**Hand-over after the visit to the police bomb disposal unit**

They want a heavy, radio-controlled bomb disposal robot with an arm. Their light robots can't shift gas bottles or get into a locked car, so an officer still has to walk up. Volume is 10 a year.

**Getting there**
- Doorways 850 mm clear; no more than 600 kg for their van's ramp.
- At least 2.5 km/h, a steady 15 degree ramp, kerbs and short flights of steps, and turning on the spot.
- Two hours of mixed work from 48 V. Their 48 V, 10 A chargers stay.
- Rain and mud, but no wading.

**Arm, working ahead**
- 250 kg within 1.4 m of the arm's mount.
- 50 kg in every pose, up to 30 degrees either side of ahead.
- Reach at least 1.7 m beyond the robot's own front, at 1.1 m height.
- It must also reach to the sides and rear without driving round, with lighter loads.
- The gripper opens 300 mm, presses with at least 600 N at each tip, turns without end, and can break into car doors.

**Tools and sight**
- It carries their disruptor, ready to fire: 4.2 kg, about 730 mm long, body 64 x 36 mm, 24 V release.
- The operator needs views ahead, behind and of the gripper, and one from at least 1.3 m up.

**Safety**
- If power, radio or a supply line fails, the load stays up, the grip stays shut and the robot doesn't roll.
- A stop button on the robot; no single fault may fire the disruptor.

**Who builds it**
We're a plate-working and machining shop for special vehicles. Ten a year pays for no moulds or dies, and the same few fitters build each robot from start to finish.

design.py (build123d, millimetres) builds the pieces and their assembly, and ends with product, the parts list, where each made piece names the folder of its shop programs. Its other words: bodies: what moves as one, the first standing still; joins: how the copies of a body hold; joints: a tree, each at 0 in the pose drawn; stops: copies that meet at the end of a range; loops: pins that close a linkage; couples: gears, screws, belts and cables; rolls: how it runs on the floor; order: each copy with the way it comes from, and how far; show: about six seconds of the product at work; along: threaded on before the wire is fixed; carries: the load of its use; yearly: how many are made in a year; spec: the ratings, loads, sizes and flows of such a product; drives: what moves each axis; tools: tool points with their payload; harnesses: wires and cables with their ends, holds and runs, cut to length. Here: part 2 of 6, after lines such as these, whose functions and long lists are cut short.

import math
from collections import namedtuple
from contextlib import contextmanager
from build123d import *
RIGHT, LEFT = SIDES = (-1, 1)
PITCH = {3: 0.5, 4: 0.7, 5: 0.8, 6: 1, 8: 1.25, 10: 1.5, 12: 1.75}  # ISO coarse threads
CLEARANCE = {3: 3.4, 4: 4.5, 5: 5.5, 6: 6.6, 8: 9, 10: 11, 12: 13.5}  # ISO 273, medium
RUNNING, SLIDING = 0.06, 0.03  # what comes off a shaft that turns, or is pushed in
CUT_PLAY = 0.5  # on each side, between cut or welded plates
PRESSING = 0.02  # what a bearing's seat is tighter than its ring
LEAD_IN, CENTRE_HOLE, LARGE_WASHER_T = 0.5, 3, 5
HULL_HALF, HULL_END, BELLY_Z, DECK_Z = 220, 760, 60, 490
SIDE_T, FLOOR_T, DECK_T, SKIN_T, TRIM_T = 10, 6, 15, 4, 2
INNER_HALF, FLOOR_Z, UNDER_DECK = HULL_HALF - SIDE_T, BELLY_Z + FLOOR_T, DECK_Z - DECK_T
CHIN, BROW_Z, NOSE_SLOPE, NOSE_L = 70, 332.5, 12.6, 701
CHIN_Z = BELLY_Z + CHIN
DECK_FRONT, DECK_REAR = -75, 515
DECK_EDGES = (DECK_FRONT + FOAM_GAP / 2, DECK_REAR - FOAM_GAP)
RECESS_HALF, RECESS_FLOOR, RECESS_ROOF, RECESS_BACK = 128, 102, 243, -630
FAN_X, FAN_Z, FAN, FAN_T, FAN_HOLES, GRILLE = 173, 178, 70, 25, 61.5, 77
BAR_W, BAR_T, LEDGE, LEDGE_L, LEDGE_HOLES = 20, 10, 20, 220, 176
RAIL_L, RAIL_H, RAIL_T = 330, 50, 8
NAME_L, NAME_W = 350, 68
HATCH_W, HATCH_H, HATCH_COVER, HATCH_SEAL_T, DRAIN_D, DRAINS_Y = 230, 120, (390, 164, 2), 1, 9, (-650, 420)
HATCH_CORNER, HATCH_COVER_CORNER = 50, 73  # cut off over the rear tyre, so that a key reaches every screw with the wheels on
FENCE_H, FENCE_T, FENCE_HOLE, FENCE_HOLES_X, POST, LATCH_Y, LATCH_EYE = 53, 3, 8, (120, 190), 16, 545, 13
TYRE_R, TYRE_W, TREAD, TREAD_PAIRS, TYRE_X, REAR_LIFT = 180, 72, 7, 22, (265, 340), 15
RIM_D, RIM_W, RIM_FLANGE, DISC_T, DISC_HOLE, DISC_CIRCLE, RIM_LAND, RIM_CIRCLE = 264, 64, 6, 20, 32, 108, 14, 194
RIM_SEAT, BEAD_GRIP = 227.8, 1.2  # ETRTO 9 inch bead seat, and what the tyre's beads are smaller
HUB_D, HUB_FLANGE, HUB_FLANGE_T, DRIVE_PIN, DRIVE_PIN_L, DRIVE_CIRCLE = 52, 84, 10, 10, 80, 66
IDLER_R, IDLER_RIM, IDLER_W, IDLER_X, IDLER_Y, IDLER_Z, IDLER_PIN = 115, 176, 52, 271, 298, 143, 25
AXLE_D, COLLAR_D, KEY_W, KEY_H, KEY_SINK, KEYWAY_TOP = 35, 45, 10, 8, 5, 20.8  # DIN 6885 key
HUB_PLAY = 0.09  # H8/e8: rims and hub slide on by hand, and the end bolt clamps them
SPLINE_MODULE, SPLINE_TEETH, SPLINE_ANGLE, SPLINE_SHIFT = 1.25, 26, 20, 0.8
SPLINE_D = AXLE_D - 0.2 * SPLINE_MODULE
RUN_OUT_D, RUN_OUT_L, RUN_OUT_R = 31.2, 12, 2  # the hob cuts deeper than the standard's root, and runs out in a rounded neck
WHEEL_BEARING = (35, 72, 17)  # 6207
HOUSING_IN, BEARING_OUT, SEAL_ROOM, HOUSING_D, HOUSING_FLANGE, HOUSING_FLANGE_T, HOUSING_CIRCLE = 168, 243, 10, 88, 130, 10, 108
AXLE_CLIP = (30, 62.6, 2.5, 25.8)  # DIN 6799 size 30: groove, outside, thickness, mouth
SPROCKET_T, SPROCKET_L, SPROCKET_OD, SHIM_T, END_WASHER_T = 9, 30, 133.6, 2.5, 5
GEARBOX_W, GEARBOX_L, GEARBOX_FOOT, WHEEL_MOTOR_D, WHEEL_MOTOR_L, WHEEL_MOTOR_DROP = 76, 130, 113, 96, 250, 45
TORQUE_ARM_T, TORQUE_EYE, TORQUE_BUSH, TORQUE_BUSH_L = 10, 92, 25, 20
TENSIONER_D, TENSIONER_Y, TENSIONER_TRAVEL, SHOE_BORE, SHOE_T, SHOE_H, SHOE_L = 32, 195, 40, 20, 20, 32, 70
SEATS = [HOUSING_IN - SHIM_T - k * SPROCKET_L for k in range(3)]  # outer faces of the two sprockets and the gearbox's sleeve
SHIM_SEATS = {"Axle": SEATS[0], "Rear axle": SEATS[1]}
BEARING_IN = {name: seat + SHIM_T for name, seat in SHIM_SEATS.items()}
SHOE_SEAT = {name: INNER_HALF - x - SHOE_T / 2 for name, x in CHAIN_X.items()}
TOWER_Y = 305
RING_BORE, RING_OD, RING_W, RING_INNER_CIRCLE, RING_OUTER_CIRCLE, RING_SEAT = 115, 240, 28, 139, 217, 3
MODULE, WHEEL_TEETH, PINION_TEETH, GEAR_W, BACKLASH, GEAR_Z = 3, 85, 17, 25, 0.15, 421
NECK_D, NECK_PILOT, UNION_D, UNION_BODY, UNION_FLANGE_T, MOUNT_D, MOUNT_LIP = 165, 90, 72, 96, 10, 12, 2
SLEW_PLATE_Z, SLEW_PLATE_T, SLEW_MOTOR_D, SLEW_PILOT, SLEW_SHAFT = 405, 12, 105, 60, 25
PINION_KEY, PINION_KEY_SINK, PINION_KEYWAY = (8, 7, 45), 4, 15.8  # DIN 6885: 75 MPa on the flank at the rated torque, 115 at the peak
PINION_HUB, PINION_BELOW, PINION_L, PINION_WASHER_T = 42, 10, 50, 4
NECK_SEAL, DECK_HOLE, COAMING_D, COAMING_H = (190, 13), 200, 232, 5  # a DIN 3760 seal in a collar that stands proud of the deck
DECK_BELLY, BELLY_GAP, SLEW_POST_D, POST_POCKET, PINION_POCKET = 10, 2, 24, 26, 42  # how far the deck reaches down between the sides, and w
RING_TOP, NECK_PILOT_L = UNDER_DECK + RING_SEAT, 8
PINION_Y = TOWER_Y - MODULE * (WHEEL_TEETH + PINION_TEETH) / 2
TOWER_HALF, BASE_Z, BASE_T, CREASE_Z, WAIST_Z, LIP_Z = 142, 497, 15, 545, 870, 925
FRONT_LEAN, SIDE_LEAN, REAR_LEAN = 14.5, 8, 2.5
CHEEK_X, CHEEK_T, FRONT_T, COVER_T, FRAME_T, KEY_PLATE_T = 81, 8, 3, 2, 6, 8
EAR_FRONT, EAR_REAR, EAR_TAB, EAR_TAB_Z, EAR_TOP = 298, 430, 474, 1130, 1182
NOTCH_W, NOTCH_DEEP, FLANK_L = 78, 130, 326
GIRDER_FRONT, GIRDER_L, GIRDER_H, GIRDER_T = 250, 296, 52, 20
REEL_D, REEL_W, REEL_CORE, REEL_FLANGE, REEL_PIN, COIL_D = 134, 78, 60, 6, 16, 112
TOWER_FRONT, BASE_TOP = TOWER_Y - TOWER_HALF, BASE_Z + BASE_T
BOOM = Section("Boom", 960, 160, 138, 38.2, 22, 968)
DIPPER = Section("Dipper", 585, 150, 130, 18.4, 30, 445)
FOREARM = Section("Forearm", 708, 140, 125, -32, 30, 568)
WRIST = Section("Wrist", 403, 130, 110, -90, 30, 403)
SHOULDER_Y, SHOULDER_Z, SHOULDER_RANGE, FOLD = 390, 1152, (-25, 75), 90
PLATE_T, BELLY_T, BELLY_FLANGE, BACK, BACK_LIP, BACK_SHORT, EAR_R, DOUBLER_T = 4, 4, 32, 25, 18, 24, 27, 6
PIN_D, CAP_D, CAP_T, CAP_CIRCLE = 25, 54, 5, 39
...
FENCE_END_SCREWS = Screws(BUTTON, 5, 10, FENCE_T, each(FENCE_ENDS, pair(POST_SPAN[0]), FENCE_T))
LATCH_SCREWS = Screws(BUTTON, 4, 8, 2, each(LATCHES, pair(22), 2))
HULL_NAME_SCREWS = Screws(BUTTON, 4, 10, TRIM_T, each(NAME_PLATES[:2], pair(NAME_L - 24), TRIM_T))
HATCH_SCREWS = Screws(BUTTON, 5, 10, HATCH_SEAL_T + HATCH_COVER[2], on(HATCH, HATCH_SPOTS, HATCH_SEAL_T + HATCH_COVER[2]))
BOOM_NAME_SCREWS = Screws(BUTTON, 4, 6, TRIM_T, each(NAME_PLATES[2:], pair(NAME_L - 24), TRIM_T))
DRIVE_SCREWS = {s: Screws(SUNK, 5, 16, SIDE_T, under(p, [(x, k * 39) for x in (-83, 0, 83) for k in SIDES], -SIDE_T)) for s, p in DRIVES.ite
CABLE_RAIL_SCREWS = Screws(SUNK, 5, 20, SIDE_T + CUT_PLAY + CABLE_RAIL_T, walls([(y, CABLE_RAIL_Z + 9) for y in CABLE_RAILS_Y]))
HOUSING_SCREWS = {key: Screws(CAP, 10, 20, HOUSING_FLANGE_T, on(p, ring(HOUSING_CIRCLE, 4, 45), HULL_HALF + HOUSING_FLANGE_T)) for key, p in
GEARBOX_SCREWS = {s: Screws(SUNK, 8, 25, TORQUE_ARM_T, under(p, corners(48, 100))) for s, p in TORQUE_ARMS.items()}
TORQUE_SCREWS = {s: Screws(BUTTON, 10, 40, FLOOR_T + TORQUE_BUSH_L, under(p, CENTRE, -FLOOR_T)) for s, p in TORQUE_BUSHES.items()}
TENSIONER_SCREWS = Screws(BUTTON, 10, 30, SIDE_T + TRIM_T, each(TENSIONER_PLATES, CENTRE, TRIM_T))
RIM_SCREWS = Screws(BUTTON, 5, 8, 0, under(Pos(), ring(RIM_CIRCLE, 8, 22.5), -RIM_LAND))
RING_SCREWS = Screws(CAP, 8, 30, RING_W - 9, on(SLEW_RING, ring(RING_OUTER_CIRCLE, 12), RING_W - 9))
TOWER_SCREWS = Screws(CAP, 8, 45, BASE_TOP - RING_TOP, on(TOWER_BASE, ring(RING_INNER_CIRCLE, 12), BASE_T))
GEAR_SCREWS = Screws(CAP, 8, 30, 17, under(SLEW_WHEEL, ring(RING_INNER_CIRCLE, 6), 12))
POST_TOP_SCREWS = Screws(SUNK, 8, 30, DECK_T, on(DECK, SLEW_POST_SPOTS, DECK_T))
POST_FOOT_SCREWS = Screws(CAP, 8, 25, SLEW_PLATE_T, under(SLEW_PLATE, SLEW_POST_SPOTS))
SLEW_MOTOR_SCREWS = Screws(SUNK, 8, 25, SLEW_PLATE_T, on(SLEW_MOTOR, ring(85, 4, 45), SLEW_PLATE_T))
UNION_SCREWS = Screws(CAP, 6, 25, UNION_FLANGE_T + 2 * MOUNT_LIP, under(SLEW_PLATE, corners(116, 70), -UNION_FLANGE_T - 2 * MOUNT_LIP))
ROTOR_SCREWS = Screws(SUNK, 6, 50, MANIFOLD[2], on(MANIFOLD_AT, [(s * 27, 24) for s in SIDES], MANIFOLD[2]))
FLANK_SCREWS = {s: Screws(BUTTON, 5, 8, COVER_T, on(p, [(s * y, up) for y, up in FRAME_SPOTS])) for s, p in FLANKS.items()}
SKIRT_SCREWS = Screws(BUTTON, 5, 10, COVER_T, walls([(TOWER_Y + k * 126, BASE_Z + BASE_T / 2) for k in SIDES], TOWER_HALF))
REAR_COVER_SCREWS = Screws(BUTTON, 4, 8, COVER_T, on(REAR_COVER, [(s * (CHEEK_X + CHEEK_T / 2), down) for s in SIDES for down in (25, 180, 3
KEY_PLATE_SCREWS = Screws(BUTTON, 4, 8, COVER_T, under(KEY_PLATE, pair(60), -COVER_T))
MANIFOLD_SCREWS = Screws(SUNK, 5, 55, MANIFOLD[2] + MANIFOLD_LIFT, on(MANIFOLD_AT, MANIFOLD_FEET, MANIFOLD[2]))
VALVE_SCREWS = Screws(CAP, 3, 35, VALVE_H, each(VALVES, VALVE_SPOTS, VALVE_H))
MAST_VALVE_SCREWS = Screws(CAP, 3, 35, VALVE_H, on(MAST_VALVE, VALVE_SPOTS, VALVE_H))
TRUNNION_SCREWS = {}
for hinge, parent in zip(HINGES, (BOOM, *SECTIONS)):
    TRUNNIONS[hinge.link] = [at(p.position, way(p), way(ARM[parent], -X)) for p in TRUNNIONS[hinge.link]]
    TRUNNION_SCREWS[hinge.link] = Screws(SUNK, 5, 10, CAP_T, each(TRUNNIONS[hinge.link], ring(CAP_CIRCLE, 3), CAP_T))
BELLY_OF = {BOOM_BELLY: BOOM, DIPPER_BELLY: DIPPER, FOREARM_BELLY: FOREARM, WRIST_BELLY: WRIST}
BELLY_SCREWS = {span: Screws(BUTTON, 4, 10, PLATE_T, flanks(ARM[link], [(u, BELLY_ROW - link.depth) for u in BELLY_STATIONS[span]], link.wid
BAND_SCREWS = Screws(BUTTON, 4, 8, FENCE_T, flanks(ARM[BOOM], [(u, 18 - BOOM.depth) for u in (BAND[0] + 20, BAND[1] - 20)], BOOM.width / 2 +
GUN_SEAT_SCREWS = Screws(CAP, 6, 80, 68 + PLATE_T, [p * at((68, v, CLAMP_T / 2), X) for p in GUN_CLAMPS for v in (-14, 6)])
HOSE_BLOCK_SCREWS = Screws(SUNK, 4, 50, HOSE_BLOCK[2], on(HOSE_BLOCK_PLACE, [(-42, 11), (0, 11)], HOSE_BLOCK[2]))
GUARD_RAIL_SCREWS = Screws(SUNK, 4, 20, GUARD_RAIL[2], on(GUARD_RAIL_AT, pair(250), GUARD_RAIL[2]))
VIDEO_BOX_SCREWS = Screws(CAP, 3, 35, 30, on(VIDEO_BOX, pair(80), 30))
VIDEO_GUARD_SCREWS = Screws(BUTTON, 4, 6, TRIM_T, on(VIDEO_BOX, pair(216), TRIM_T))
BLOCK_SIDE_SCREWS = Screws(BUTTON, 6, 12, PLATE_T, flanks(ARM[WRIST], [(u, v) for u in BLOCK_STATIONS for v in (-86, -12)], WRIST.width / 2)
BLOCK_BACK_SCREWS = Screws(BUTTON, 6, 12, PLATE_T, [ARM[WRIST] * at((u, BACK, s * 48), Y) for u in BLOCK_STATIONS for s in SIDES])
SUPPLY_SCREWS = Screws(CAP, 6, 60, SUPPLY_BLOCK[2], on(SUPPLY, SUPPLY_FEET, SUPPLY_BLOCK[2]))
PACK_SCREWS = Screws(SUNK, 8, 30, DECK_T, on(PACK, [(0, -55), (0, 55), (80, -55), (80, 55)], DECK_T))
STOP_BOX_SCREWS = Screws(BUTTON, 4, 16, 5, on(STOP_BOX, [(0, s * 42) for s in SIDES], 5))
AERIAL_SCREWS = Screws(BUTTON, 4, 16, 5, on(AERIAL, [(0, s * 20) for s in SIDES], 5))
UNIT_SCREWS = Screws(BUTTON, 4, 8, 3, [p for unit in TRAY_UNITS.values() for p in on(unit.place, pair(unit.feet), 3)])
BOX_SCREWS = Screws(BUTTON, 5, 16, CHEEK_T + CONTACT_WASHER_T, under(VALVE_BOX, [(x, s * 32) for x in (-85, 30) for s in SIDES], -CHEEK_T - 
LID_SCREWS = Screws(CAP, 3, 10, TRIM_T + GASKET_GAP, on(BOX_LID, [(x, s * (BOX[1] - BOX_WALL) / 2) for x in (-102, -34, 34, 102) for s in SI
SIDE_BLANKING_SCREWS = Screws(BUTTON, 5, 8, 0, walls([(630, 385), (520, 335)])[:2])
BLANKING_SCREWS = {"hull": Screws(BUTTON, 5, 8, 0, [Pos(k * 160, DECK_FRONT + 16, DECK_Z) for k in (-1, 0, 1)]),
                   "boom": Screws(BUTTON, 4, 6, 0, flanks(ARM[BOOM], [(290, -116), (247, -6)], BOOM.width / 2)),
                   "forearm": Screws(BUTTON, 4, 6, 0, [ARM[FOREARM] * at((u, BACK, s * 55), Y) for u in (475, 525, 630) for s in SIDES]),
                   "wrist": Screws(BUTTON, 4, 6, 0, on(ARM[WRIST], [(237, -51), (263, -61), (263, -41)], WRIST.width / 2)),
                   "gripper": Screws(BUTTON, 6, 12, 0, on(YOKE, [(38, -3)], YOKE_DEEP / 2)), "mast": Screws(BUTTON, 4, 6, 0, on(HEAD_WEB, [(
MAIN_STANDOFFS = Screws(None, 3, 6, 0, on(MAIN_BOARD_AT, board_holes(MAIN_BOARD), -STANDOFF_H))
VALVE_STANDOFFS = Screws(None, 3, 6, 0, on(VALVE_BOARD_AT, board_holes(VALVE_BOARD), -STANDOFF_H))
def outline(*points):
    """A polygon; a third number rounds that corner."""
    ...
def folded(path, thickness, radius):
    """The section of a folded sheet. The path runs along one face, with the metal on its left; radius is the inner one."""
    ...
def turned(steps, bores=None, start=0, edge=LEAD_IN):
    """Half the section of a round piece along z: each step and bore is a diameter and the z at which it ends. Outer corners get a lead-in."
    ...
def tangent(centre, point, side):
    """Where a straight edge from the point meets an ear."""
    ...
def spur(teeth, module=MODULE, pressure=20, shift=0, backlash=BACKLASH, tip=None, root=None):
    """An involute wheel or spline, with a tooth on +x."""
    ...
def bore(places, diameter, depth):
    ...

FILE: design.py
def boss(places, diameter, height):
    with Locations(*places):
        Cylinder(diameter / 2, height, align=ABOVE)


def drill(places, diameter, depth):
    """Blind holes that end in the drill's point."""
    bore(places, diameter, depth)
    with Locations(*[p * Pos(0, 0, -depth) for p in places]):
        Cone(0, diameter / 2, 0.3 * diameter, align=BELOW, mode=Mode.SUBTRACT)


def thread(places, d, depth):
    """Blind tapped holes, drilled two pitches deeper than the thread."""
    bore(places, d, depth)
    drill(places, round(d - PITCH[d], 1), depth + 2 * PITCH[d])


def centre_hole(place):
    """For the lathe's tailstock."""
    with Locations(place):
        Cone(0, CENTRE_HOLE * tan(30), CENTRE_HOLE, align=BELOW, mode=Mode.SUBTRACT)


def seen_from(place, row):
    return [place.inverse() * p for p in row.places]


def clear(place, *rows):
    """Clearance holes and countersinks for rows of screws, in the piece that stands at place."""
    for row in rows:
        bore(seen_from(place, row), CLEARANCE[row.d], row.length)
        if row.kind == SUNK:
            with Locations(*seen_from(place, row)):
                Cone(row.d / 2, 1.12 * row.d, 0.62 * row.d, align=BELOW, mode=Mode.SUBTRACT)


def tap(place, *rows):
    for row in rows:
        thread(seen_from(place, row), row.d, row.length + math.ceil(1.5 * PITCH[row.d]))


def tap_through(place, *rows, past=15):
    for row in rows:
        bore([p * Pos(0, 0, 1) for p in seen_from(place, row)], row.d, row.length + past)


def groove(outer, depth, low, high):
    revolve(turned([(outer + 1, high)], [(outer - 2 * depth, high)], low, 0), Axis.Z, mode=Mode.SUBTRACT)


def seal_groove(outer, middle):
    groove(outer, GROOVE_DEEP, middle - GROOVE_W / 2, middle + GROOVE_W / 2)


def spline(backlash, tip, root=None):
    return spur(SPLINE_TEETH, SPLINE_MODULE, SPLINE_ANGLE, SPLINE_SHIFT, backlash, tip, root)


def splined_bore():
    """JIS D 2001 35 x 26 x 1.25, centred on its flanks."""
    extrude(spline(0, AXLE_D / 2, AXLE_D / 2 - SPLINE_MODULE), GEARBOX_W, both=True, mode=Mode.SUBTRACT)


def keyway(width=KEY_W, top=KEYWAY_TOP):
    with Locations((top / 2, 0)):
        Box(top, width, 200, mode=Mode.SUBTRACT)


# ---------------------------------------------------------------- hull

CREASE = SKIN_T * tan(22.5)  # how far the inside of the chin's fold lies above its outside


def hatch_outline(length, high, corner, radius):
    x, y = length / 2, high / 2
    return outline(*[(*p, radius) for p in ((-x, -y), (x - corner, -y), (x, corner - y), (x, y), (-x, y))])


def hatch_way():
    return hatch_outline(HATCH_W, HATCH_H, HATCH_CORNER, 20)


def hull_side(side):
    front, place = SKIN_T - HULL_END, HULL_SIDES[side > 0]
    with BuildPart() as plate:
        extrude(outline((front, DECK_Z - SKIN_T + (front - DECK_FRONT) * tan(NOSE_SLOPE)), (front, CHIN_Z + CREASE, 8), (front + CHIN + CREASE, BELLY_Z), (HULL_END - CHIN, BELLY_Z, 15),
                        (HULL_END, CHIN_Z, 15), (HULL_END, UNDER_DECK), (DECK_FRONT, UNDER_DECK), (DECK_FRONT, DECK_Z - SKIN_T)), SIDE_T)
        with Locations(*AXLE_SPOTS.values()):
            Hole(HOUSING_D / 2)
        with Locations(*[(s * IDLER_Y, IDLER_Z) for s in SIDES]):
            Hole(IDLER_PIN / 2)
        if side == LEFT:
            bore([place.inverse() * p for p in (ISOLATOR, INLET)], 22.5, SIDE_T)
            extrude(place.inverse() * HATCH_WAY * hatch_way(), -SIDE_T, mode=Mode.SUBTRACT)  # to the union's hoses, the plugs and the slewing gears
        with BuildSketch(*[Plane(place.inverse() * posts[side > 0]) for posts in TENSIONERS.values()]):
            SlotCenterPoint((TENSIONER_TRAVEL / 2, 0), (0, 0), CLEARANCE[TENSIONER_SCREWS.d])
        extrude(amount=-SIDE_T, mode=Mode.SUBTRACT)
        clear(place, LOCK_SCREWS, NOSE_SCREWS, CABLE_RAIL_SCREWS, DRIVE_SCREWS[side])
        tap_through(place, *HOUSING_SCREWS.values(), HULL_NAME_SCREWS, LATCH_SCREWS, HATCH_SCREWS, SIDE_BLANKING_SCREWS)
        tap(place, DECK_SCREWS)
    return plate.part


def make_right_hull_side():
    return hull_side(RIGHT)


def make_left_hull_side():
    return hull_side(LEFT)


def make_floor_pan():
    with BuildPart() as pan:
        extrude(folded([(CHIN + 6 - HULL_END, BELLY_Z), (HULL_END - CHIN, BELLY_Z), (HULL_END, CHIN_Z), (HULL_END, UNDER_DECK)], FLOOR_T, 9), INNER_HALF, both=True)
        clear(PROFILE, *TORQUE_SCREWS.values())
        bore([PROFILE.inverse() * Pos(0, y, FLOOR_Z) for y in DRAINS_Y], DRAIN_D, FLOOR_T)
        with BuildSketch(Plane(PROFILE.inverse() * at((60, HULL_END, 260), Y))):  # the fans' outlet
            with GridLocations(0, 18, 1, 4):
                SlotOverall(160, 7)
        extrude(amount=-FLOOR_T, mode=Mode.SUBTRACT)
    return pan.part


def make_hatch_cover():
    with BuildPart() as cover:
        extrude(hatch_outline(*HATCH_COVER[:2], HATCH_COVER_CORNER, 8), HATCH_COVER[2])
        clear(HATCH * Pos(0, 0, HATCH_SEAL_T), HATCH_SCREWS, HULL_NAME_SCREWS)
    return cover.part


def make_hatch_seal():
    """Drawn free: the cover squeezes it by a sixth."""
    with BuildPart() as seal:
        extrude(hatch_outline(*HATCH_COVER[:2], HATCH_COVER_CORNER, 8), 1.2 * HATCH_SEAL_T)
        extrude(HATCH.inverse() * HATCH_WAY * hatch_way(), 2 * HATCH_SEAL_T, mode=Mode.SUBTRACT)
        clear(HATCH, HATCH_SCREWS, HULL_NAME_SCREWS)
    return seal.part


def make_nose_bar():
    with BuildPart() as bar:
        Box(2 * INNER_HALF, BAR_W, BAR_T, align=ABOVE)
        tap_through(NOSE_BARS[0], FRONT_SCREWS)
    return bar.part


def make_ledge():
    with BuildPart() as ledge:
        Box(LEDGE, LEDGE_L, LEDGE, align=ABOVE)
        tap_through(LEDGES[0], TRAY_SCREWS)
    return ledge.part


def make_front_plate():
    sill = (SKIN_T - HULL_END + CHIN_Z + CREASE - RECESS_FLOOR, RECESS_FLOOR)
    with BuildPart() as plate:
        extrude(folded([(-HULL_END, BROW_Z), (-HULL_END, CHIN_Z), (CHIN - HULL_END, BELLY_Z)], SKIN_T, 6), HULL_HALF, both=True)
        extrude(outline((-HULL_END - 10, RECESS_ROOF), (-HULL_END - 10, sill[1] - 10), (sill[0] - 10, sill[1] - 10), (sill[0] + 10, sill[1] + 10), (sill[0] + 10, RECESS_ROOF)),
                RECESS_HALF, both=True, mode=Mode.SUBTRACT)
        bore([PROFILE.inverse() * p for p in GRILLES], FAN - 4, SKIN_T)
        clear(PROFILE, FRONT_SCREWS, FAN_SCREWS)
    return plate.part


def recess_edge():
    """Where the recess's roof and floor meet the front plate, and its outer corners."""
    front, low, high, back = SKIN_T - HULL_END, RECESS_FLOOR - SKIN_T, RECESS_ROOF + SKIN_T, RECESS_BACK + SKIN_T
    return [(front + CHIN_Z + CREASE - low, low), (back, low), (back, high), (front, high)]


def make_recess_liner():
    with BuildPart() as liner:
        extrude(folded(recess_edge(), SKIN_T, 6), RECESS_HALF, both=True)
        clear(PROFILE, NOSE_CAMERA_SCREWS, RANGER_SCREWS)
        bore([PROFILE.inverse() * p for p in HOOKS], 4, SKIN_T)
        bore([PROFILE.inverse() * p for p in RECESS_GROMMETS], GROMMET_D, SKIN_T)  # cable ways
    return liner.part


def make_recess_cheek():
    sill, low, high, brow = recess_edge()
    with BuildPart() as cheek:
        extrude(outline(sill, (*low, 10), (*high, 10), brow, (brow[0], CHIN_Z + CREASE, 8)), SKIN_T)
    return cheek.part


def pinwheel(length=28, out=13, along=7):
    with BuildSketch(mode=Mode.PRIVATE) as vents:
        with PolarLocations(0, 4, 45):
            with Locations((out, along)):
                SlotOverall(length, 6, rotation=90)
    return vents.sketch


def make_grille():
    with BuildPart() as grille:
        add(rounded_plate(GRILLE, GRILLE, TRIM_T))
        for vents in (pinwheel(), pinwheel(26, 24.5, 3)):
            extrude(vents, TRIM_T, mode=Mode.SUBTRACT)
        clear(GRILLES[0], FAN_SCREWS)
    return grille.part


def make_nose_cover():
    with BuildPart() as cover:
        extrude(outline((-HULL_HALF, -0.5), (-HULL_HALF, -NOSE_L, 3), (HULL_HALF, -NOSE_L, 3), (HULL_HALF, -0.5)), SKIN_T)
        bore([NOSE.inverse() * p for p in LAMPS], CLEARANCE[10], SKIN_T)
    return cover.part


def make_nose_rail():
    with BuildPart() as rail:
        with BuildSketch():
            RectangleRounded(RAIL_L, RAIL_H, 4)
        extrude(amount=RAIL_T)
        tap_through(NOSE_RAILS[0], LOCK_SCREWS, NOSE_SCREWS)
    return rail.part


def make_lock_plate():
    with BuildPart() as plate:
        with BuildSketch():
            RectangleRounded(106, 38, 5)
            SlotOverall(56, 14, mode=Mode.SUBTRACT)
        extrude(amount=FENCE_T)
        clear(LOCK_PLATES[0], LOCK_SCREWS)
    return plate.part


def make_name_plate():
    with BuildPart() as plate:
        with BuildSketch():
            SlotOverall(NAME_L, NAME_W)
        extrude(amount=TRIM_T)
        clear(NAME_PLATES[0], HULL_NAME_SCREWS)
    return plate.part


DECK_POCKETS = {POST_POCKET: SLEW_POST_SPOTS, PINION_POCKET: [(0, PINION_Y - TOWER_Y)]}


def deck_outline(half):
    with BuildSketch(mode=Mode.PRIVATE) as plan:
        with Locations((0, sum(DECK_EDGES) / 2 - TOWER_Y)):
            Rectangle(2 * half, DECK_EDGES[1] - DECK_EDGES[0])
    return plan.sketch


def make_deck():
    """A thick plate, rebated over the hull's sides: it keeps the slewing ring's seat flat, so that nothing pries at the ring's screws."""
    belly = Pos(0, 0, -DECK_BELLY)
    with BuildPart() as deck:
        extrude(deck_outline(HULL_HALF), DECK_T)
        extrude(deck_outline(INNER_HALF - BELLY_GAP), -DECK_BELLY)
        Hole(DECK_HOLE / 2)
        bore([belly * FLIP], RING_OD + SIDE_PLAY, DECK_BELLY + RING_SEAT)
        for d, spots in DECK_POCKETS.items():
            bore(under(belly, spots), d, DECK_BELLY)
        clear(DECK, DECK_SCREWS, POST_TOP_SCREWS)
        tap_through(DECK, RING_SCREWS)
        tap(DECK, BLANKING_SCREWS["hull"])
    return deck.part


def make_rear_deck():
    with BuildPart() as deck:
        Box(2 * HULL_HALF, REAR_DECK_L, DECK_T, align=ABOVE)
        bore([REAR_DECK.inverse() * p for p in HOSE_GLANDS.values()], 20, DECK_T)  # M20 x 1.5
        bore([REAR_DECK.inverse() * p for p in GLANDS.values()], 12, DECK_T)  # M12 x 1.5
        bore([REAR_DECK.inverse() * PACK * FLIP], 36, DECK_T)
        clear(REAR_DECK, REAR_DECK_SCREWS, PACK_SCREWS)
        tap_through(REAR_DECK, SUPPLY_SCREWS, STOP_BOX_SCREWS, AERIAL_SCREWS)
    return deck.part


def make_fence_post():
    with BuildPart() as post:
        Box(POST, POST, FENCE_H, align=ABOVE)
        tap_through(FENCE_POSTS[0], FENCE_SIDE_SCREWS, FENCE_END_SCREWS)
    return post.part


def make_side_fence():
    with BuildPart() as fence:
        Box(REAR_DECK_L, FENCE_H, FENCE_T, align=ABOVE)
        with Locations((LATCH_Y - REAR_DECK.position.Y, 0)):
            Box(LATCH_EYE, LATCH_EYE, FENCE_T, align=ABOVE, mode=Mode.SUBTRACT)  # for the latch's hook
        clear(FENCE_SIDES[0], FENCE_SIDE_SCREWS)
    return fence.part


def make_end_fence():
    with BuildPart() as fence:
        Box(2 * (HULL_HALF - FENCE_T) - 1, FENCE_H, FENCE_T, align=ABOVE)
        clear(FENCE_ENDS[0], FENCE_END_SCREWS)
        bore([Pos(s * x, 0, FENCE_T) for x in FENCE_HOLES_X for s in SIDES], FENCE_HOLE, FENCE_T)
    return fence.part

def make_battery_cradle():
    with BuildPart() as cradle:
        with BuildSketch():
            RectangleRounded(CRADLE_W + 20, CRADLE_L + 52, 8)
            Rectangle(CRADLE_W, CRADLE_L, mode=Mode.SUBTRACT)
            with Locations(*STAY_SPOTS):
                Circle(4, mode=Mode.SUBTRACT)
        extrude(amount=CRADLE_T)
    return cradle.part


def make_hold_down_bar():
    with BuildPart() as bar:
        with BuildSketch():
            RectangleRounded(40, 2 * BATTERY[1] + 56, 8)
            with Locations(*STAY_SPOTS):
                Circle(CLEARANCE[8] / 2, mode=Mode.SUBTRACT)
        extrude(amount=HOLD_DOWN_T)
    return bar.part


def tie_rail(width, high, thickness, slots):
    """A folded bridge; each cable tie goes through two of its slots."""
    with BuildPart() as rail:
        extrude(folded([(width / 2, 0), (width / 2, high), (-width / 2, high), (-width / 2, 0)], thickness, 1.5 * thickness), TIE_RAIL_W / 2, both=True)
        with BuildSketch(Plane.XZ.offset(-high)):
            with Locations(*[(x, 0) for x in slots]):
                SlotOverall(12, 3, rotation=90)
        extrude(amount=thickness, mode=Mode.SUBTRACT)
    return rail.part


def make_cable_rail():
    with BuildPart() as rail:
        add(tie_rail(2 * (INNER_HALF - CUT_PLAY), CABLE_RAIL_H, CABLE_RAIL_T, [(k + 0.5) * RAIL_LANE for k in range(-14, 14)]))
        clear(CABLE_RAILS[0], CABLE_RAIL_SCREWS)
    return rail.part


def make_tray():
    with BuildPart() as tray:
        with BuildSketch():
            RectangleRounded(*TRAY[:2], 10)
        extrude(amount=TRAY[2])
        clear(TRAY_AT, TRAY_SCREWS)
        tap_through(TRAY_AT, UNIT_SCREWS, MAIN_STANDOFFS)
    return tray.part


# ---------------------------------------------------------------- wheels

WHEEL_SEAT, AXLE_END = TYRE_X[0] - DISC_T / 2, TYRE_X[1] + DISC_T / 2
WHEEL_KEY = (70, sum(TYRE_X) / 2)  # length, and where the middle lies
SPLINE_ENDS = {name: seat - RUN_OUT_L for name, seat in SHIM_SEATS.items()}
HUB_L, CLIP_SEAT = TYRE_X[1] - TYRE_X[0] - DISC_T, SEATS[2] - GEARBOX_W
AXLE_STARTS = {"Axle": SEATS[2] + 1, "Rear axle": CLIP_SEAT - 8}
DRIVE_PINS = ring(DRIVE_CIRCLE, 3, 60)


def keyseat(length, middle):
    with BuildSketch(Plane.YZ.offset(AXLE_D / 2 - KEY_SINK), mode=Mode.PRIVATE) as seat:
        with Locations((0, middle)):
            SlotOverall(length, KEY_W, rotation=90)
    return seat.sketch


def turned_axle(name, blank=None):
    start, inboard = AXLE_STARTS[name], [(blank, BEARING_OUT)] if blank else [(SPLINE_D, BEARING_IN[name] - 1), (AXLE_D + PRESSING / 2, BEARING_OUT)]
    neck = outline((COLLAR_D / 2, SPLINE_ENDS[name]), (RUN_OUT_D / 2, SPLINE_ENDS[name], RUN_OUT_R), (RUN_OUT_D / 2, SHIM_SEATS[name], RUN_OUT_R), (COLLAR_D / 2, SHIM_SEATS[name]))
    with BuildPart() as shaft:
        revolve(turned([*inboard, (COLLAR_D, WHEEL_SEAT), (AXLE_D - HUB_PLAY, AXLE_END - 1)], start=start, edge=0), Axis.Z)
        chamfer([e for e in shaft.edges().filter_by(GeomType.CIRCLE) if e.radius > COLLAR_D / 2 - 1 or not start + 1 < e.center().Z < AXLE_END - 2], 1)
        thread([Pos(0, 0, AXLE_END - 1)], 12, 24)
        if name == "Axle":
            thread([Pos(0, 0, start) * FLIP], 12, 24)
        else:
            groove(COLLAR_D, (COLLAR_D - AXLE_CLIP[0]) / 2, CLIP_SEAT - AXLE_CLIP[2] - 0.05, CLIP_SEAT)
            centre_hole(Pos(0, 0, start) * FLIP)
        revolve(Plane.XZ * neck, Axis.Z, mode=Mode.SUBTRACT)
    return shaft.part


def axle(name):
    with BuildSketch(Plane.XY.offset(AXLE_STARTS[name])) as gaps:
        Circle(AXLE_D / 2)
        add(spline(SLIDING, AXLE_D / 2 + SIDE_PLAY), mode=Mode.SUBTRACT)
    with BuildPart() as shaft:
        add(turned_axle(name))
        extrude(gaps.sketch, SPLINE_ENDS[name] + RUN_OUT_R - AXLE_STARTS[name], dir=Z, mode=Mode.SUBTRACT)
        extrude(keyseat(*WHEEL_KEY), KEY_H, mode=Mode.SUBTRACT)
    return shaft.part


def make_axle():
    return axle("Axle")


def make_rear_axle():
    return axle("Rear axle")


def axle_housing(name):
    """Its nose reaches into the inner rim, to set the bearings wide apart."""
    outer, width = WHEEL_BEARING[1] - PRESSING, WHEEL_BEARING[2]
    body, span = HULL_HALF - BEARING_IN[name], BEARING_OUT - BEARING_IN[name]
    with BuildPart() as housing:
        revolve(turned([(HOUSING_D - SIDE_PLAY, body), (HOUSING_FLANGE, body + HOUSING_FLANGE_T), (HOUSING_D + 2, span + SEAL_ROOM)], [(outer, width), (outer - 8, span - width), (outer, span + SEAL_ROOM)]), Axis.Z)
        clear(AXLES[LEFT, "middle"] * Pos(0, 0, BEARING_IN[name]), HOUSING_SCREWS[LEFT, "middle"])
    return housing.part


def make_axle_housing():
    return axle_housing("Axle")


def make_rear_axle_housing():
    return axle_housing("Rear axle")


def tube(outer, inner, length):
    with BuildPart() as piece:
        revolve(turned([(outer, length)], [(inner, length)]), Axis.Z)
    return piece.part


def bearing_spacer(name):
    return tube(COLLAR_D, AXLE_D + 0.2, BEARING_OUT - BEARING_IN[name] - 2 * WHEEL_BEARING[2])


def make_bearing_spacer():
    return bearing_spacer("Axle")


def make_rear_bearing_spacer():
    return bearing_spacer("Rear axle")


def make_sprocket_spacer():
    return tube(50, AXLE_D, SPROCKET_L)


def make_wheel_hub():
    """Keyed over its whole length; three dowels take its torque into both rims."""
    with BuildPart() as hub:
        revolve(turned([(HUB_FLANGE, HUB_L)], [(AXLE_D, HUB_L)]), Axis.Z)
        groove(HUB_FLANGE, (HUB_FLANGE - HUB_D) / 2, HUB_FLANGE_T, HUB_L - HUB_FLANGE_T)
        bore(on(Pos(), DRIVE_PINS, HUB_L), DRIVE_PIN, HUB_L)
        keyway()
    return hub.part


def make_end_washer():
    with BuildPart() as washer:
        Cylinder(23, END_WASHER_T, align=ABOVE)
        Hole(CLEARANCE[12] / 2)
    return washer.part


def make_hub_cap():
    with BuildPart() as cap:
        revolve(turned([(44, 5), (28, 21)], [(CLEARANCE[12], 21)], edge=1), Axis.Z)
    return cap.part


def make_rim():
    edge, seat = RIM_W / 2, RIM_SEAT / 2
    half = [(AXLE_D / 2, DISC_T / 2 - 1), (AXLE_D / 2 + 1, DISC_T / 2), (88, DISC_T / 2), (92, RIM_LAND), (102, RIM_LAND), (105, 20), (seat - 6, 21), (seat - 3, edge - 3), (seat + 9, edge), (RIM_D / 2 - 2, edge),
            (RIM_D / 2, edge - 2), (RIM_D / 2, edge - RIM_FLANGE), (seat, edge - RIM_FLANGE)]
    with BuildPart() as rim:
        revolve(Plane.XZ * outline(*half, *[(r, -z) for r, z in half[::-1]]), Axis.Z)
        groove(RIM_SEAT, 12, -9, 9)  # the well that the beads drop into for fitting
        with PolarLocations(DISC_CIRCLE / 2, 6, 30):
            Hole(DISC_HOLE / 2)
        bore(on(Pos(), DRIVE_PINS, DISC_T / 2), DRIVE_PIN + 0.1, (DRIVE_PIN_L - HUB_L) / 2 + 1.5)
        keyway(KEY_W + SIDE_PLAY)  # passes over the hub's key
        tap(Pos(), RIM_SCREWS)
    return rim.part


def make_idler_pin():
    seat = IDLER_X - IDLER_W / 2 - SIDE_PLAY - HULL_HALF
    end = seat + IDLER_W + 2 * SIDE_PLAY
    with BuildPart() as stub:
        revolve(turned([(IDLER_PIN - SLIDING, 0), (48, seat), (IDLER_PIN - RUNNING, end)], start=1 - SIDE_T), Axis.Z)
        thread([Pos(0, 0, end), Pos(0, 0, 1 - SIDE_T) * FLIP], 12, 24)
    return stub.part


def tensioner_post(name):
    end = SHOE_SEAT[name] + SHOE_T - CUT_PLAY
    with BuildPart() as post:
        revolve(turned([(TENSIONER_D, SHOE_SEAT[name]), (SHOE_BORE - 0.1, end)]), Axis.Z)
        tap(TENSIONERS[name][0], TENSIONER_SCREWS)
        thread([Pos(0, 0, end)], 8, 17)
    return post.part


def make_front_tensioner_post():
    return tensioner_post("front")


def make_rear_tensioner_post():
    return tensioner_post("rear")


def make_tensioner_shoe():
    """Its post is pushed up a slot in the hull's side and clamped from outside, between the wheels; this takes up 6 mm of chain."""
    with BuildPart() as shoe:
        add(rounded_plate(SHOE_H, SHOE_L, SHOE_T, 14))
        Hole(SHOE_BORE / 2)
    return shoe.part


def make_tensioner_plate():
    """Covers the slot at every setting."""
    with BuildPart() as plate:
        add(rounded_plate(2 * TENSIONER_TRAVEL + 24, 24, TRIM_T, 6))
        Hole(CLEARANCE[TENSIONER_SCREWS.d] / 2)
    return plate.part


def make_torque_arm():
    """The gearbox hangs on its axle; this arm and its rubber bush only keep it from turning."""
    half, end = GEARBOX_W / 2 - 2, GEARBOX_L / 2
    with BuildPart() as arm:
        extrude(outline((half, end, 6), (-half, end, 6), (-half, -end, 20), (-20, -TORQUE_EYE - 24, 14), (20, -TORQUE_EYE - 24, 14), (half, -end, 20)), TORQUE_ARM_T)
        with Locations((0, -TORQUE_EYE)):
            Hole(TORQUE_BUSH / 2)
        clear(TORQUE_ARMS[LEFT], GEARBOX_SCREWS[LEFT])
    return arm.part


# ---------------------------------------------------------------- slewing drive and tower


def make_slewing_neck():
    high = BASE_Z - RING_TOP
    with BuildPart() as neck:
        revolve(turned([(RING_BORE - SLIDING, 0), (NECK_D, high), (NECK_PILOT - SIDE_PLAY, high + NECK_PILOT_L)], [(UNION_D + 4, high + NECK_PILOT_L)], -NECK_PILOT_L, 1.5), Axis.Z)
        clear(NECK, TOWER_SCREWS)
    return neck.part


def make_seal_collar():
    """Bonded into the deck. It holds the neck's seal above the water on the deck, and covers the holes of the bearing's screws."""
    outer, width = NECK_SEAL
    with BuildPart() as collar:
        revolve(turned([(DECK_HOLE - 0.1, 0), (COAMING_D, COAMING_H)], [(outer - 10, COAMING_H - width), (outer, COAMING_H)], RING_TOP + 1 - DECK_Z, 1), Axis.Z)
    return collar.part


def make_slewing_wheel():
    hub = RING_TOP - RING_W - GEAR_Z
    with BuildPart() as wheel:
        extrude(spur(WHEEL_TEETH), GEAR_W, dir=Z)
        revolve(turned([(NECK_D, hub), (RING_BORE - SLIDING, hub + 6)], start=GEAR_W - 2), Axis.Z)
        bore([FLIP], 210, hub - GEAR_SCREWS.grip)
        Hole(48)
        clear(SLEW_WHEEL, GEAR_SCREWS)
    return wheel.part


def make_slewing_pinion():
    with BuildPart() as pinion:
        extrude(spur(PINION_TEETH), GEAR_W + 1, dir=Z)
        revolve(turned([(PINION_HUB, PINION_L - PINION_BELOW)], start=-PINION_BELOW), Axis.Z)
        Hole(SLEW_SHAFT / 2)
        keyway(PINION_KEY[0], PINION_KEYWAY)
    return pinion.part


def make_slewing_plate():
    (_, front), (wide, rear) = SLEW_POST_SPOTS[2:]
    nose = PINION_Y - TOWER_Y - 58
    with BuildPart() as plate:
        extrude(outline((-50, nose, 20), (50, nose, 20), (112, front - 12, 16), (wide + 18, rear + 16, 16), (-wide - 18, rear + 16, 16), (-112, front - 12, 16)), SLEW_PLATE_T)
        Hole(UNION_D / 2 + 2)
        with Locations((0, PINION_Y - TOWER_Y)):
            Hole(SLEW_PILOT / 2)
        clear(SLEW_PLATE, POST_FOOT_SCREWS, SLEW_MOTOR_SCREWS)
        tap_through(SLEW_PLATE, UNION_SCREWS)
    return plate.part


def make_slewing_post():
    with BuildPart() as post:
        revolve(turned([(SLEW_POST_D, UNDER_DECK - SLEW_PLATE_Z - SLEW_PLATE_T)]), Axis.Z)
        tap(SLEW_POSTS[0], POST_TOP_SCREWS, POST_FOOT_SCREWS)
    return post.part


def tower_rear(z):
    return EAR_REAR + (WAIST_Z - z) * tan(REAR_LEAN)


def tower_front(z):
    """The inner face of the sloping front plate."""
    return TOWER_FRONT + FRONT_T / cos(FRONT_LEAN) + (z - CREASE_Z) * tan(FRONT_LEAN)


def make_tower_base():
    half, front, rear = TOWER_HALF - COVER_T, FRONT_T - TOWER_HALF, tower_rear(BASE_TOP) - TOWER_Y
    with BuildPart() as base:
        extrude(outline((-half, front), (half, front), (half, rear), (-half, rear)), BASE_T)
        Hole(NECK_PILOT / 2)
        clear(TOWER_BASE, TOWER_SCREWS)
        tap_through(TOWER_BASE, MANIFOLD_SCREWS)
        tap(TOWER_BASE, SKIRT_SCREWS)
    return base.part


EAR = [(tower_front(LIP_Z), LIP_Z), (EAR_FRONT, EAR_TOP, 16), (EAR_TAB, EAR_TOP, 5), (EAR_TAB, EAR_TAB_Z, 5), (EAR_REAR, EAR_TAB_Z, 5)]


def make_tower_cheek():
    front = TOWER_FRONT + FRONT_T
    with BuildPart() as cheek:
        extrude(outline((front, BASE_TOP), (front, CREASE_Z - FRONT_T * tan(FRONT_LEAN / 2), 6), *EAR, (EAR_REAR, WAIST_Z), (tower_rear(BASE_TOP), BASE_TOP)), CHEEK_T)
        extrude(outline((192, 540, 12), (295, 540, 12), (295, 770, 12), (258, 770, 12)), CHEEK_T, mode=Mode.SUBTRACT)  # hand hole
        with Locations((SHOULDER_Y, SHOULDER_Z)):
            Hole(PIN_D / 2)
        with Locations(SHOULDER_FOOT):
            Hole(PIN_WAY / 2)
        clear(CHEEKS[0], BOX_SCREWS)
        tap(CHEEKS[0], REAR_COVER_SCREWS)
    return cheek.part


def make_tower_ear():
    with BuildPart() as ear:
        with BuildSketch():
            add(outline(*EAR, (EAR_REAR, LIP_Z)))
            add(outline((288, 952, 6), (404, 952, 6), (404, 1072, 4), (350, 1072, 40), (350, 1150, 6), (314, 1150, 6)), mode=Mode.SUBTRACT)
            with Locations((SHOULDER_Y, SHOULDER_Z)):
                Circle(PIN_D / 2, mode=Mode.SUBTRACT)
        extrude(amount=CHEEK_T)
        tap_through(upright(CHEEK_X + CHEEK_T, CHEEK_T)[0], TRUNNION_SCREWS[BOOM])
    return ear.part


def make_tower_front():
    half, face = TOWER_HALF - COVER_T - 0.3, Plane(PROFILE.inverse() * FRONT_SLOPE)
    top, waist = (LIP_Z - CREASE_Z) / cos(FRONT_LEAN), (WAIST_Z - 1 - CREASE_Z) / cos(FRONT_LEAN)
    with BuildPart() as front:
        extrude(folded([(TOWER_FRONT + top * sin(FRONT_LEAN), LIP_Z), (TOWER_FRONT, CREASE_Z), (TOWER_FRONT, BASE_Z)], FRONT_T, 4), half, both=True)
        for s in SIDES:
            edge = [(half, 1), (half - (WAIST_Z - CREASE_Z) * tan(SIDE_LEAN), waist), (CHEEK_X + CHEEK_T - 0.5, waist), (CHEEK_X + 1, top + 1), (half + 5, top + 1), (half + 5, 1)]
            extrude(face * outline(*[(s * x, y) for x, y in edge]), -FRONT_T, mode=Mode.SUBTRACT)
        with BuildSketch(face):
            with Locations((0, top)):
                SlotOverall(2 * NOTCH_DEEP, NOTCH_W, rotation=90)
        extrude(amount=-FRONT_T, mode=Mode.SUBTRACT)
    return front.part


def flank_edges(up):
    """How far the tower's front and rear plates lie from its axis, so far up the flank."""
    z = CREASE_Z + up * cos(SIDE_LEAN)
    return tower_front(z) - TOWER_Y, tower_rear(z) - TOWER_Y


def make_flank_frame():
    def quad(low, high, inset, *radius):
        (a, b), (c, d) = flank_edges(low), flank_edges(high)
        return outline((a + inset, low, *radius), (b - inset, low, *radius), (d - inset, high, *radius), (c + inset, high, *radius))

    with BuildPart() as frame:
        extrude(quad(22, FLANK_L - 2, 0), FRAME_T)
        extrude(quad(40, FLANK_L - 30, 24, 8), FRAME_T, mode=Mode.SUBTRACT)
        tap_through(FRAMES[1], FLANK_SCREWS[LEFT])
    return frame.part


def flank_cover(side):
    face = Plane(FLANK_COVER.inverse() * FLANKS[side])
    path = [(side * TOWER_HALF, BASE_Z - CREASE_Z), (side * TOWER_HALF, 0), (side * (TOWER_HALF - FLANK_L * sin(SIDE_LEAN)), FLANK_L * cos(SIDE_LEAN))]
    front, rear = flank_edges(FLANK_L)
    with BuildPart() as cover:
        extrude(folded(path[::side], COVER_T, 4), TOWER_HALF, both=True)
        for foot, head in ((-TOWER_HALF, front - FRONT_T), (TOWER_HALF, rear + COVER_T)):
            extrude(face * outline(*[(side * y, up) for y, up in ((foot, 1), (head, FLANK_L + 1), (1.1 * foot, FLANK_L + 1), (1.1 * foot, 1))]), -COVER_T, mode=Mode.SUBTRACT)
        bore([FLANK_COVER.inverse() * (REEL if side == LEFT else KEY_PLATE)], CLEARANCE[8] if side == LEFT else 34, COVER_T)
        clear(FLANK_COVER, FLANK_SCREWS[side], SKIRT_SCREWS, KEY_PLATE_SCREWS)
    return cover.part


def make_right_tower_cover():
    return flank_cover(RIGHT)


def make_left_tower_cover():
    return flank_cover(LEFT)


def make_rear_tower_cover():
    half, crease = TOWER_HALF - COVER_T - 0.5, WAIST_Z - CREASE_Z
    edge = [(half - crease * tan(SIDE_LEAN), 1), (half, crease), (half, WAIST_Z - BASE_Z)]
    with BuildPart() as cover:
        extrude(outline(*edge, *[(-x, y) for x, y in edge[::-1]]), COVER_T)
        clear(REAR_COVER, REAR_COVER_SCREWS)
    return cover.part


def rounded_plate(length, width, thickness, radius=3):
    with BuildPart() as plate:
        with BuildSketch():
            RectangleRounded(length, width, radius)
        extrude(amount=thickness)
    return plate.part


def make_tie_plate():
    return rounded_plate(2 * CHEEK_X + CHEEK_T, 200, PLATE_T)


def make_tower_girder():
    return rounded_plate(GIRDER_L, GIRDER_H, GIRDER_T)


def make_key_plate():
    with BuildPart() as plate:
        add(rounded_plate(80, 80, KEY_PLATE_T))
        Hole(11.25)
        tap_through(KEY_PLATE, KEY_PLATE_SCREWS)
    return plate.part


def make_reel():
    with BuildPart() as reel:
        revolve(turned([(COIL_D + 2, REEL_W - REEL_FLANGE), (REEL_D, REEL_W)], [(REEL_PIN, REEL_W)]), Axis.Z)
        groove(COIL_D + 2, (COIL_D + 2 - REEL_CORE) / 2, REEL_FLANGE, REEL_W - REEL_FLANGE)
    return reel.part


def make_reel_backing():
    # Spreads a knock on the reel over the thin cover
    with BuildPart() as disc:
        Cylinder(35, PLATE_T, align=ABOVE)
        Hole(CLEARANCE[8] / 2)
    return disc.part


def make_reel_pin():
    end = 3 + REEL_W + 0.7
    with BuildPart() as stub:
        revolve(turned([(34, 3), (REEL_PIN - 0.1, end)]), Axis.Z)
        thread([Pos(0, 0, end), FLIP], 8, 21)
    return stub.part


def oil_ways(size, stations, feeds):
    """Pressure and return galleries right through a block, and for each valve its four ways; the ports are M8 x 1, and seal on the block's milled faces as in ISO 9974-1."""
    length, _, height = size
    ends = [at((s * length / 2, k * GALLERY_OFF, GALLERY_Z), X * s) for s in SIDES for k in SIDES]
    bore(ends[:2], 7, length)
    bore(ends, 8, 8)
    work = [at((x + s * WORK_OFF, -PORT_FACE, WORK_Z), -Y) for x in stations for s in SIDES]
    bore(work, 8, 9)
    drill(work, 7, 11)
    drill(work, 5, PORT_FACE + 1)
    drill([Pos(x, s * GALLERY_OFF, height) for x in stations for s in SIDES], 3.5, height - GALLERY_Z)
    drill([Pos(x + s * WORK_OFF, 0, height) for x in stations for s in SIDES], 3.5, height - WORK_Z)
    bore(under(Pos(), feeds), NIPPLE_PILOT, NIPPLE_SEAT + 1)
    bore(under(Pos(), feeds), NIPPLE_D, NIPPLE_SEAT)
    with Locations(*under(Pos(), feeds)):
        Cone(NIPPLE_D / 2, NIPPLE_D / 2 + LEAD_IN, LEAD_IN, align=BELOW, mode=Mode.SUBTRACT)


def make_arm_manifold():
    with BuildPart() as block:
        with Locations((0, MANIFOLD[1] / 2 - PORT_FACE)):
            Box(*MANIFOLD, align=ABOVE)
        oil_ways(MANIFOLD, STATIONS.values(), MANIFOLD_FEEDS)
        clear(MANIFOLD_AT, MANIFOLD_SCREWS, ROTOR_SCREWS)
        tap(MANIFOLD_AT, VALVE_SCREWS)
    return block.part


def make_supply_block():
    *ports, accumulator = on(Pos(), SUPPLY_PORTS.values(), SUPPLY_BLOCK[2])
    (stud, pitch, deep), bleed = ACCUMULATOR_STUD, [SUPPLY.inverse() * BLEED_VALVE]
    with BuildPart() as block:
        with Locations((0, SUPPLY_BLOCK[1] / 2 - PORT_FACE)):
            Box(*SUPPLY_BLOCK, align=ABOVE)
        oil_ways(SUPPLY_BLOCK, [SUPPLY_STATION], [(SUPPLY_FEED, s * GALLERY_OFF) for s in SIDES])
        bore(ports, 8, 9)
        drill(ports, 7, 11)
        bore([accumulator], stud, deep + 2)
        drill([accumulator], stud - pitch, deep + 5)
        drill([*ports, accumulator], 5, SUPPLY_BLOCK[2] - GALLERY_Z)
        bore(bleed, BLEED_D, 12)  # the bleed valve's needle crosses the return gallery, and shuts a seat that leads to the pressure gallery
        drill(bleed, BLEED_D - 1, BLEED_SEAT)
        drill(bleed, 4, SUPPLY_BLOCK[1] - PORT_FACE + GALLERY_OFF)
        clear(SUPPLY, SUPPLY_SCREWS)
        tap(SUPPLY, MAST_VALVE_SCREWS)
    return block.part


def box_room():
    with BuildSketch(mode=Mode.PRIVATE) as room:
        RectangleRounded(BOX[0] - 2 * BOX_WALL, BOX[1] - 2 * BOX_WALL, 6.5)
    return room.sketch


def make_valve_box():
    """Seals the valve board against rain and oil. Threadlocker seals the screws in its floor."""
    with BuildPart() as box:
        add(rounded_plate(*BOX, 8))
        extrude(Plane.XY.offset(BOX_FLOOR) * box_room(), BOX[2], mode=Mode.SUBTRACT)
        for piece, place in BOX_PORTS.values():
            bore([VALVE_BOX.inverse() * place], SOCKETS[piece].d if piece in SOCKETS else VALVE_GLAND, BOX_WALL + 1)
        tap_through(VALVE_BOX, BOX_SCREWS, VALVE_STANDOFFS, past=2)
        tap(VALVE_BOX, LID_SCREWS)
    return box.part


def make_box_gasket():
    """Drawn free: the lid squeezes it by a fifth."""
    with BuildPart() as gasket:
        add(rounded_plate(*BOX[:2], GASKET_T, 8))
        extrude(box_room(), GASKET_T, mode=Mode.SUBTRACT)
        clear(VALVE_BOX * Pos(0, 0, BOX[2]), LID_SCREWS)
    return gasket.part


def make_box_lid():
    with BuildPart() as lid:
        add(rounded_plate(*BOX[:2], TRIM_T, 8))
        clear(BOX_LID, LID_SCREWS)
    return lid.part


# ---------------------------------------------------------------- arm


def pin_ways(link):
    return [at(fork.position + X * link.width / 2, X) for fork in FORKS[link].values()]

def arm_side(link, side=RIGHT):
    place, tip = CHEEK_OF[link][side > 0], (link.length, 0)
    heel, toe = (link.heel, -link.depth), (link.toe, -link.depth)
    end = [toe, (link.length, BACK)] if link is WRIST else [(*toe, 12), tangent(tip, toe, 1), (link.length, BACK)]
    with BuildPart() as plate:
        with BuildSketch():
            add(outline((0, BACK), tangent((0, 0), heel, -1), (*heel, 12), *end))
            with Locations(*[(0, 0), tip][:1 if link is WRIST else 2]):
                Circle(EAR_R)
            Circle(BOSS_SPIGOT / 2 + 0.1, mode=Mode.SUBTRACT)
            if link is not WRIST:
                with Locations(tip):
                    Circle(PIN_D / 2, mode=Mode.SUBTRACT)
        extrude(amount=PLATE_T)
        if side == LEFT:
            bore([place.inverse() * p for p in pin_ways(link)], PIN_WAY, PLATE_T)
        clear(place, *[BELLY_SCREWS[span] for span in BELLY_OF if BELLY_OF[span] is link])
        if link is BOOM:
            tap_through(place, BOOM_NAME_SCREWS, BAND_SCREWS, BLANKING_SCREWS["boom"])
            bore([place.inverse() * p for p in BELLY_PINS], BELLY_PIN, BELLY_PIN_L)
        if link is FOREARM:
            clear(place, GUN_SEAT_SCREWS)
            tap_through(place, HOSE_BLOCK_SCREWS, GUARD_RAIL_SCREWS)
            bore([place.inverse() * (BULKHEAD if side == LEFT else HOSE_BLOCK_PLACE * Pos(10, -8))], 12.5 if side == LEFT else 24, PLATE_T)
            bore([place.inverse() * p for p in TOOL_GLANDS.values()], 12, PLATE_T)  # M12 x 1.5
        if link is WRIST:
            clear(place, BLOCK_SIDE_SCREWS)
            tap_through(place, VIDEO_BOX_SCREWS, VIDEO_GUARD_SCREWS, BLANKING_SCREWS["wrist"])
            if side == LEFT:
                bore([place.inverse() * VIDEO_BOX], VIDEO_STUB + 2, PLATE_T)
            else:
                extrude(Pos(WRIST_VENT, -ROLL_DROP) * pinwheel(), PLATE_T, mode=Mode.SUBTRACT)
    return plate.part


def make_boom_side():
    return arm_side(BOOM)


def make_left_boom_side():
    return arm_side(BOOM, LEFT)


def make_dipper_side():
    return arm_side(DIPPER)


def make_left_dipper_side():
    return arm_side(DIPPER, LEFT)


def make_right_forearm_side():
    return arm_side(FOREARM, RIGHT)


def make_left_forearm_side():
    return arm_side(FOREARM, LEFT)


def make_right_wrist_side():
    return arm_side(WRIST, RIGHT)


def make_left_wrist_side():
    return arm_side(WRIST, LEFT)


def back_place(link):
    return ARM[link] * at((0, BACK - PLATE_T, 0), Y)


def arm_back(link):
    """It laps over its own knuckle, and stops short of the next so that this can fold."""
    start, finish = 0 if link is BOOM else -BACK_LIP, link.length - (0 if link is WRIST else BACK_SHORT)
    with BuildPart() as back:
        with Locations(((start + finish) / 2, 0)):
            Box(finish - start, link.width - 2 * PLATE_T, PLATE_T, align=ABOVE)
        if link is WRIST:
            clear(back_place(link), BLOCK_BACK_SCREWS)
        if link is FOREARM:
            tap_through(back_place(link), BLANKING_SCREWS["forearm"])
    return back.part


def make_boom_back():
    return arm_back(BOOM)


def make_dipper_back():
    return arm_back(DIPPER)


def make_forearm_back():
    return arm_back(FOREARM)


def make_wrist_back():
    return arm_back(WRIST)


def make_torsion_tube():
    """The name plates' screw holes vent it for welding."""
    return cross_tube(BOOM, TORSION_D, TORSION_WALL)


def make_boom_web():
    """The elbow cylinder swings in its mouth, and a key reaches the set screws of that cylinder's pin through its holes."""
    start = TORSION_AT[0] + math.sqrt((TORSION_D / 2) ** 2 - (BOOM_WEB_DROP + TORSION_AT[1]) ** 2)
    keys = BOOM.length - RAM_SPAN[ELBOW_RAM] + (BOOM_WEB_DROP + PLATE_T / 2 - RAM_DROP) * tan(FOOT_TURN)
    with BuildPart() as web:
        with BuildSketch():
            with Locations((BOOM_WEB_END, 0)):
                Rectangle(BOOM_WEB_END - start, BOOM.width - 2 * PLATE_T, align=(Align.MAX, Align.CENTER))
                Circle(BOOM_WEB_MOUTH / 2, mode=Mode.SUBTRACT)
            with Locations(*[(keys, z + LUG_T / 2) for z in LUG_LEVELS]):
                Circle(KEY_WAY_IN / 2, mode=Mode.SUBTRACT)
        extrude(amount=PLATE_T)
    return web.part


def make_forearm_rib():
    with BuildPart() as rib:
        Box(FOREARM.length - 50, RIB_W, RIB_T, align=ABOVE)
    return rib.part


def belly(span):
    link = BELLY_OF[span]
    half = link.width / 2 - PLATE_T - CUT_PLAY
    with BuildPart() as cover:
        extrude(Plane.XY.offset(span[0]) * folded([(-half, BELLY_FLANGE), (-half, 0), (half, 0), (half, BELLY_FLANGE)], BELLY_T, 6), span[1] - span[0])
        tap_through(BELLIES[link], BELLY_SCREWS[span])
        if link is BOOM:
            bore([BELLIES[link].inverse() * p for p in BELLY_PINS], BELLY_PIN, BELLY_PIN_L)
        if link is DIPPER:
            bore([BELLIES[link].inverse() * BELLY_HOOK], 4, BELLY_T)
    return cover.part


def make_boom_band():
    """It wraps round the outside of the boom."""
    half, high = BOOM.width / 2 + CUT_PLAY, BELLY_FLANGE - 2
    with BuildPart() as band:
        extrude(Plane.XY.offset(BAND[0]) * folded([(half, high), (half, -2), (-half, -2), (-half, high)], FENCE_T, 3), BAND[1] - BAND[0])
        clear(BELLIES[BOOM], BAND_SCREWS)
    return band.part


def make_boom_belly():
    return belly(BOOM_BELLY)


def make_dipper_belly():
    return belly(DIPPER_BELLY)


def make_forearm_belly():
    return belly(FOREARM_BELLY)


def make_wrist_belly():
    return belly(WRIST_BELLY)


def doubler(strap, fan, plugs):
    """A fan round the pin with holes for plug welds, and a strap along the section's back."""
    with BuildPart() as plate:
        with BuildSketch():
            add(outline((0, BACK - 3), (-strap, BACK - 3, 4), (-strap, 6, 4), (-90, -6, 10), *fan, tangent((0, 0), fan[-1], 1)))
            Circle(EAR_R)
            Circle(PIN_D / 2, mode=Mode.SUBTRACT)
            with PolarLocations(PLUG_WELD_R, plugs, 180, plugs * PLUG_WELD_STEP):
                Circle(PLUG_WELD / 2, mode=Mode.SUBTRACT)
        extrude(amount=DOUBLER_T)
        tap_through(DOUBLERS[BOOM][0], TRUNNION_SCREWS[DIPPER])
    return plate.part


def make_boom_doubler():
    return doubler(270, [(-78, -48, 40), (-44, -82, 6), (-80, -96, 3), (-76, -108, 3), (8, -96, 8)], 4)


def make_doubler():
    return doubler(200, [(-74, -56, 16), (-42, -56, 10)], 2)


def make_hinge_boss():
    with BuildPart() as hub:
        revolve(turned([(BOSS_SPIGOT, PLATE_T - BOSS_SUNK), (BOSS_D, BOSS_L)], [(BUSH_OD, BOSS_L)]), Axis.Z)
    return hub.part


def trunnion(ear):
    """A hinge pin for one side only, so that hoses and cables cross the joint on its axis."""
    with BuildPart() as stub:
        revolve(turned([(PIN_D - SLIDING, 0), (CAP_D, CAP_T)], start=-ear - BUSH_L - 1, edge=1), Axis.Z)
        clear(TRUNNIONS[BOOM][0], TRUNNION_SCREWS[BOOM])
    return stub.part


def make_shoulder_trunnion():
    return trunnion(2 * CHEEK_T)


def make_arm_trunnion():
    return trunnion(PLATE_T + DOUBLER_T)


BRIDGE_SLOTS = [s * (FIRST_LANE + (k - 0.5) * LANE) for s in SIDES for k in range(6)]


def make_tie_bridge():
    return tie_rail(BRIDGE_W, BRIDGE_H, BRIDGE_T, BRIDGE_SLOTS)


def make_low_tie_bridge():
    return tie_rail(BRIDGE_W, LOW_BRIDGE_H, BRIDGE_T, BRIDGE_SLOTS)


LUG_SCREW = at((0, PIN_D / 2 + DOG_SHOULDER, LUG_T / 2), Y)
LUG_LEVELS = (FORK_HALF, -FORK_HALF - LUG_T)


def fork_lug(end, saddle):
    with BuildPart() as plate:
        with BuildSketch():
            Circle(EYE_D / 2)
            Rectangle(end, EYE_D, align=(Align.MIN, Align.CENTER))
            Circle(PIN_D / 2, mode=Mode.SUBTRACT)
            if saddle:
                with Locations((LUG_REACH, 0)):
                    Circle(BEAM_D / 2, mode=Mode.SUBTRACT)
        extrude(amount=LUG_T)
        bore([LUG_SCREW * Pos(0, 0, 4)], 6, EYE_D / 2)
    return plate.part


def make_ram_lug():
    return fork_lug(LUG_SADDLE, True)


def make_tower_lug():
    return fork_lug(SHOULDER_FOOT[1] - BASE_TOP, False)
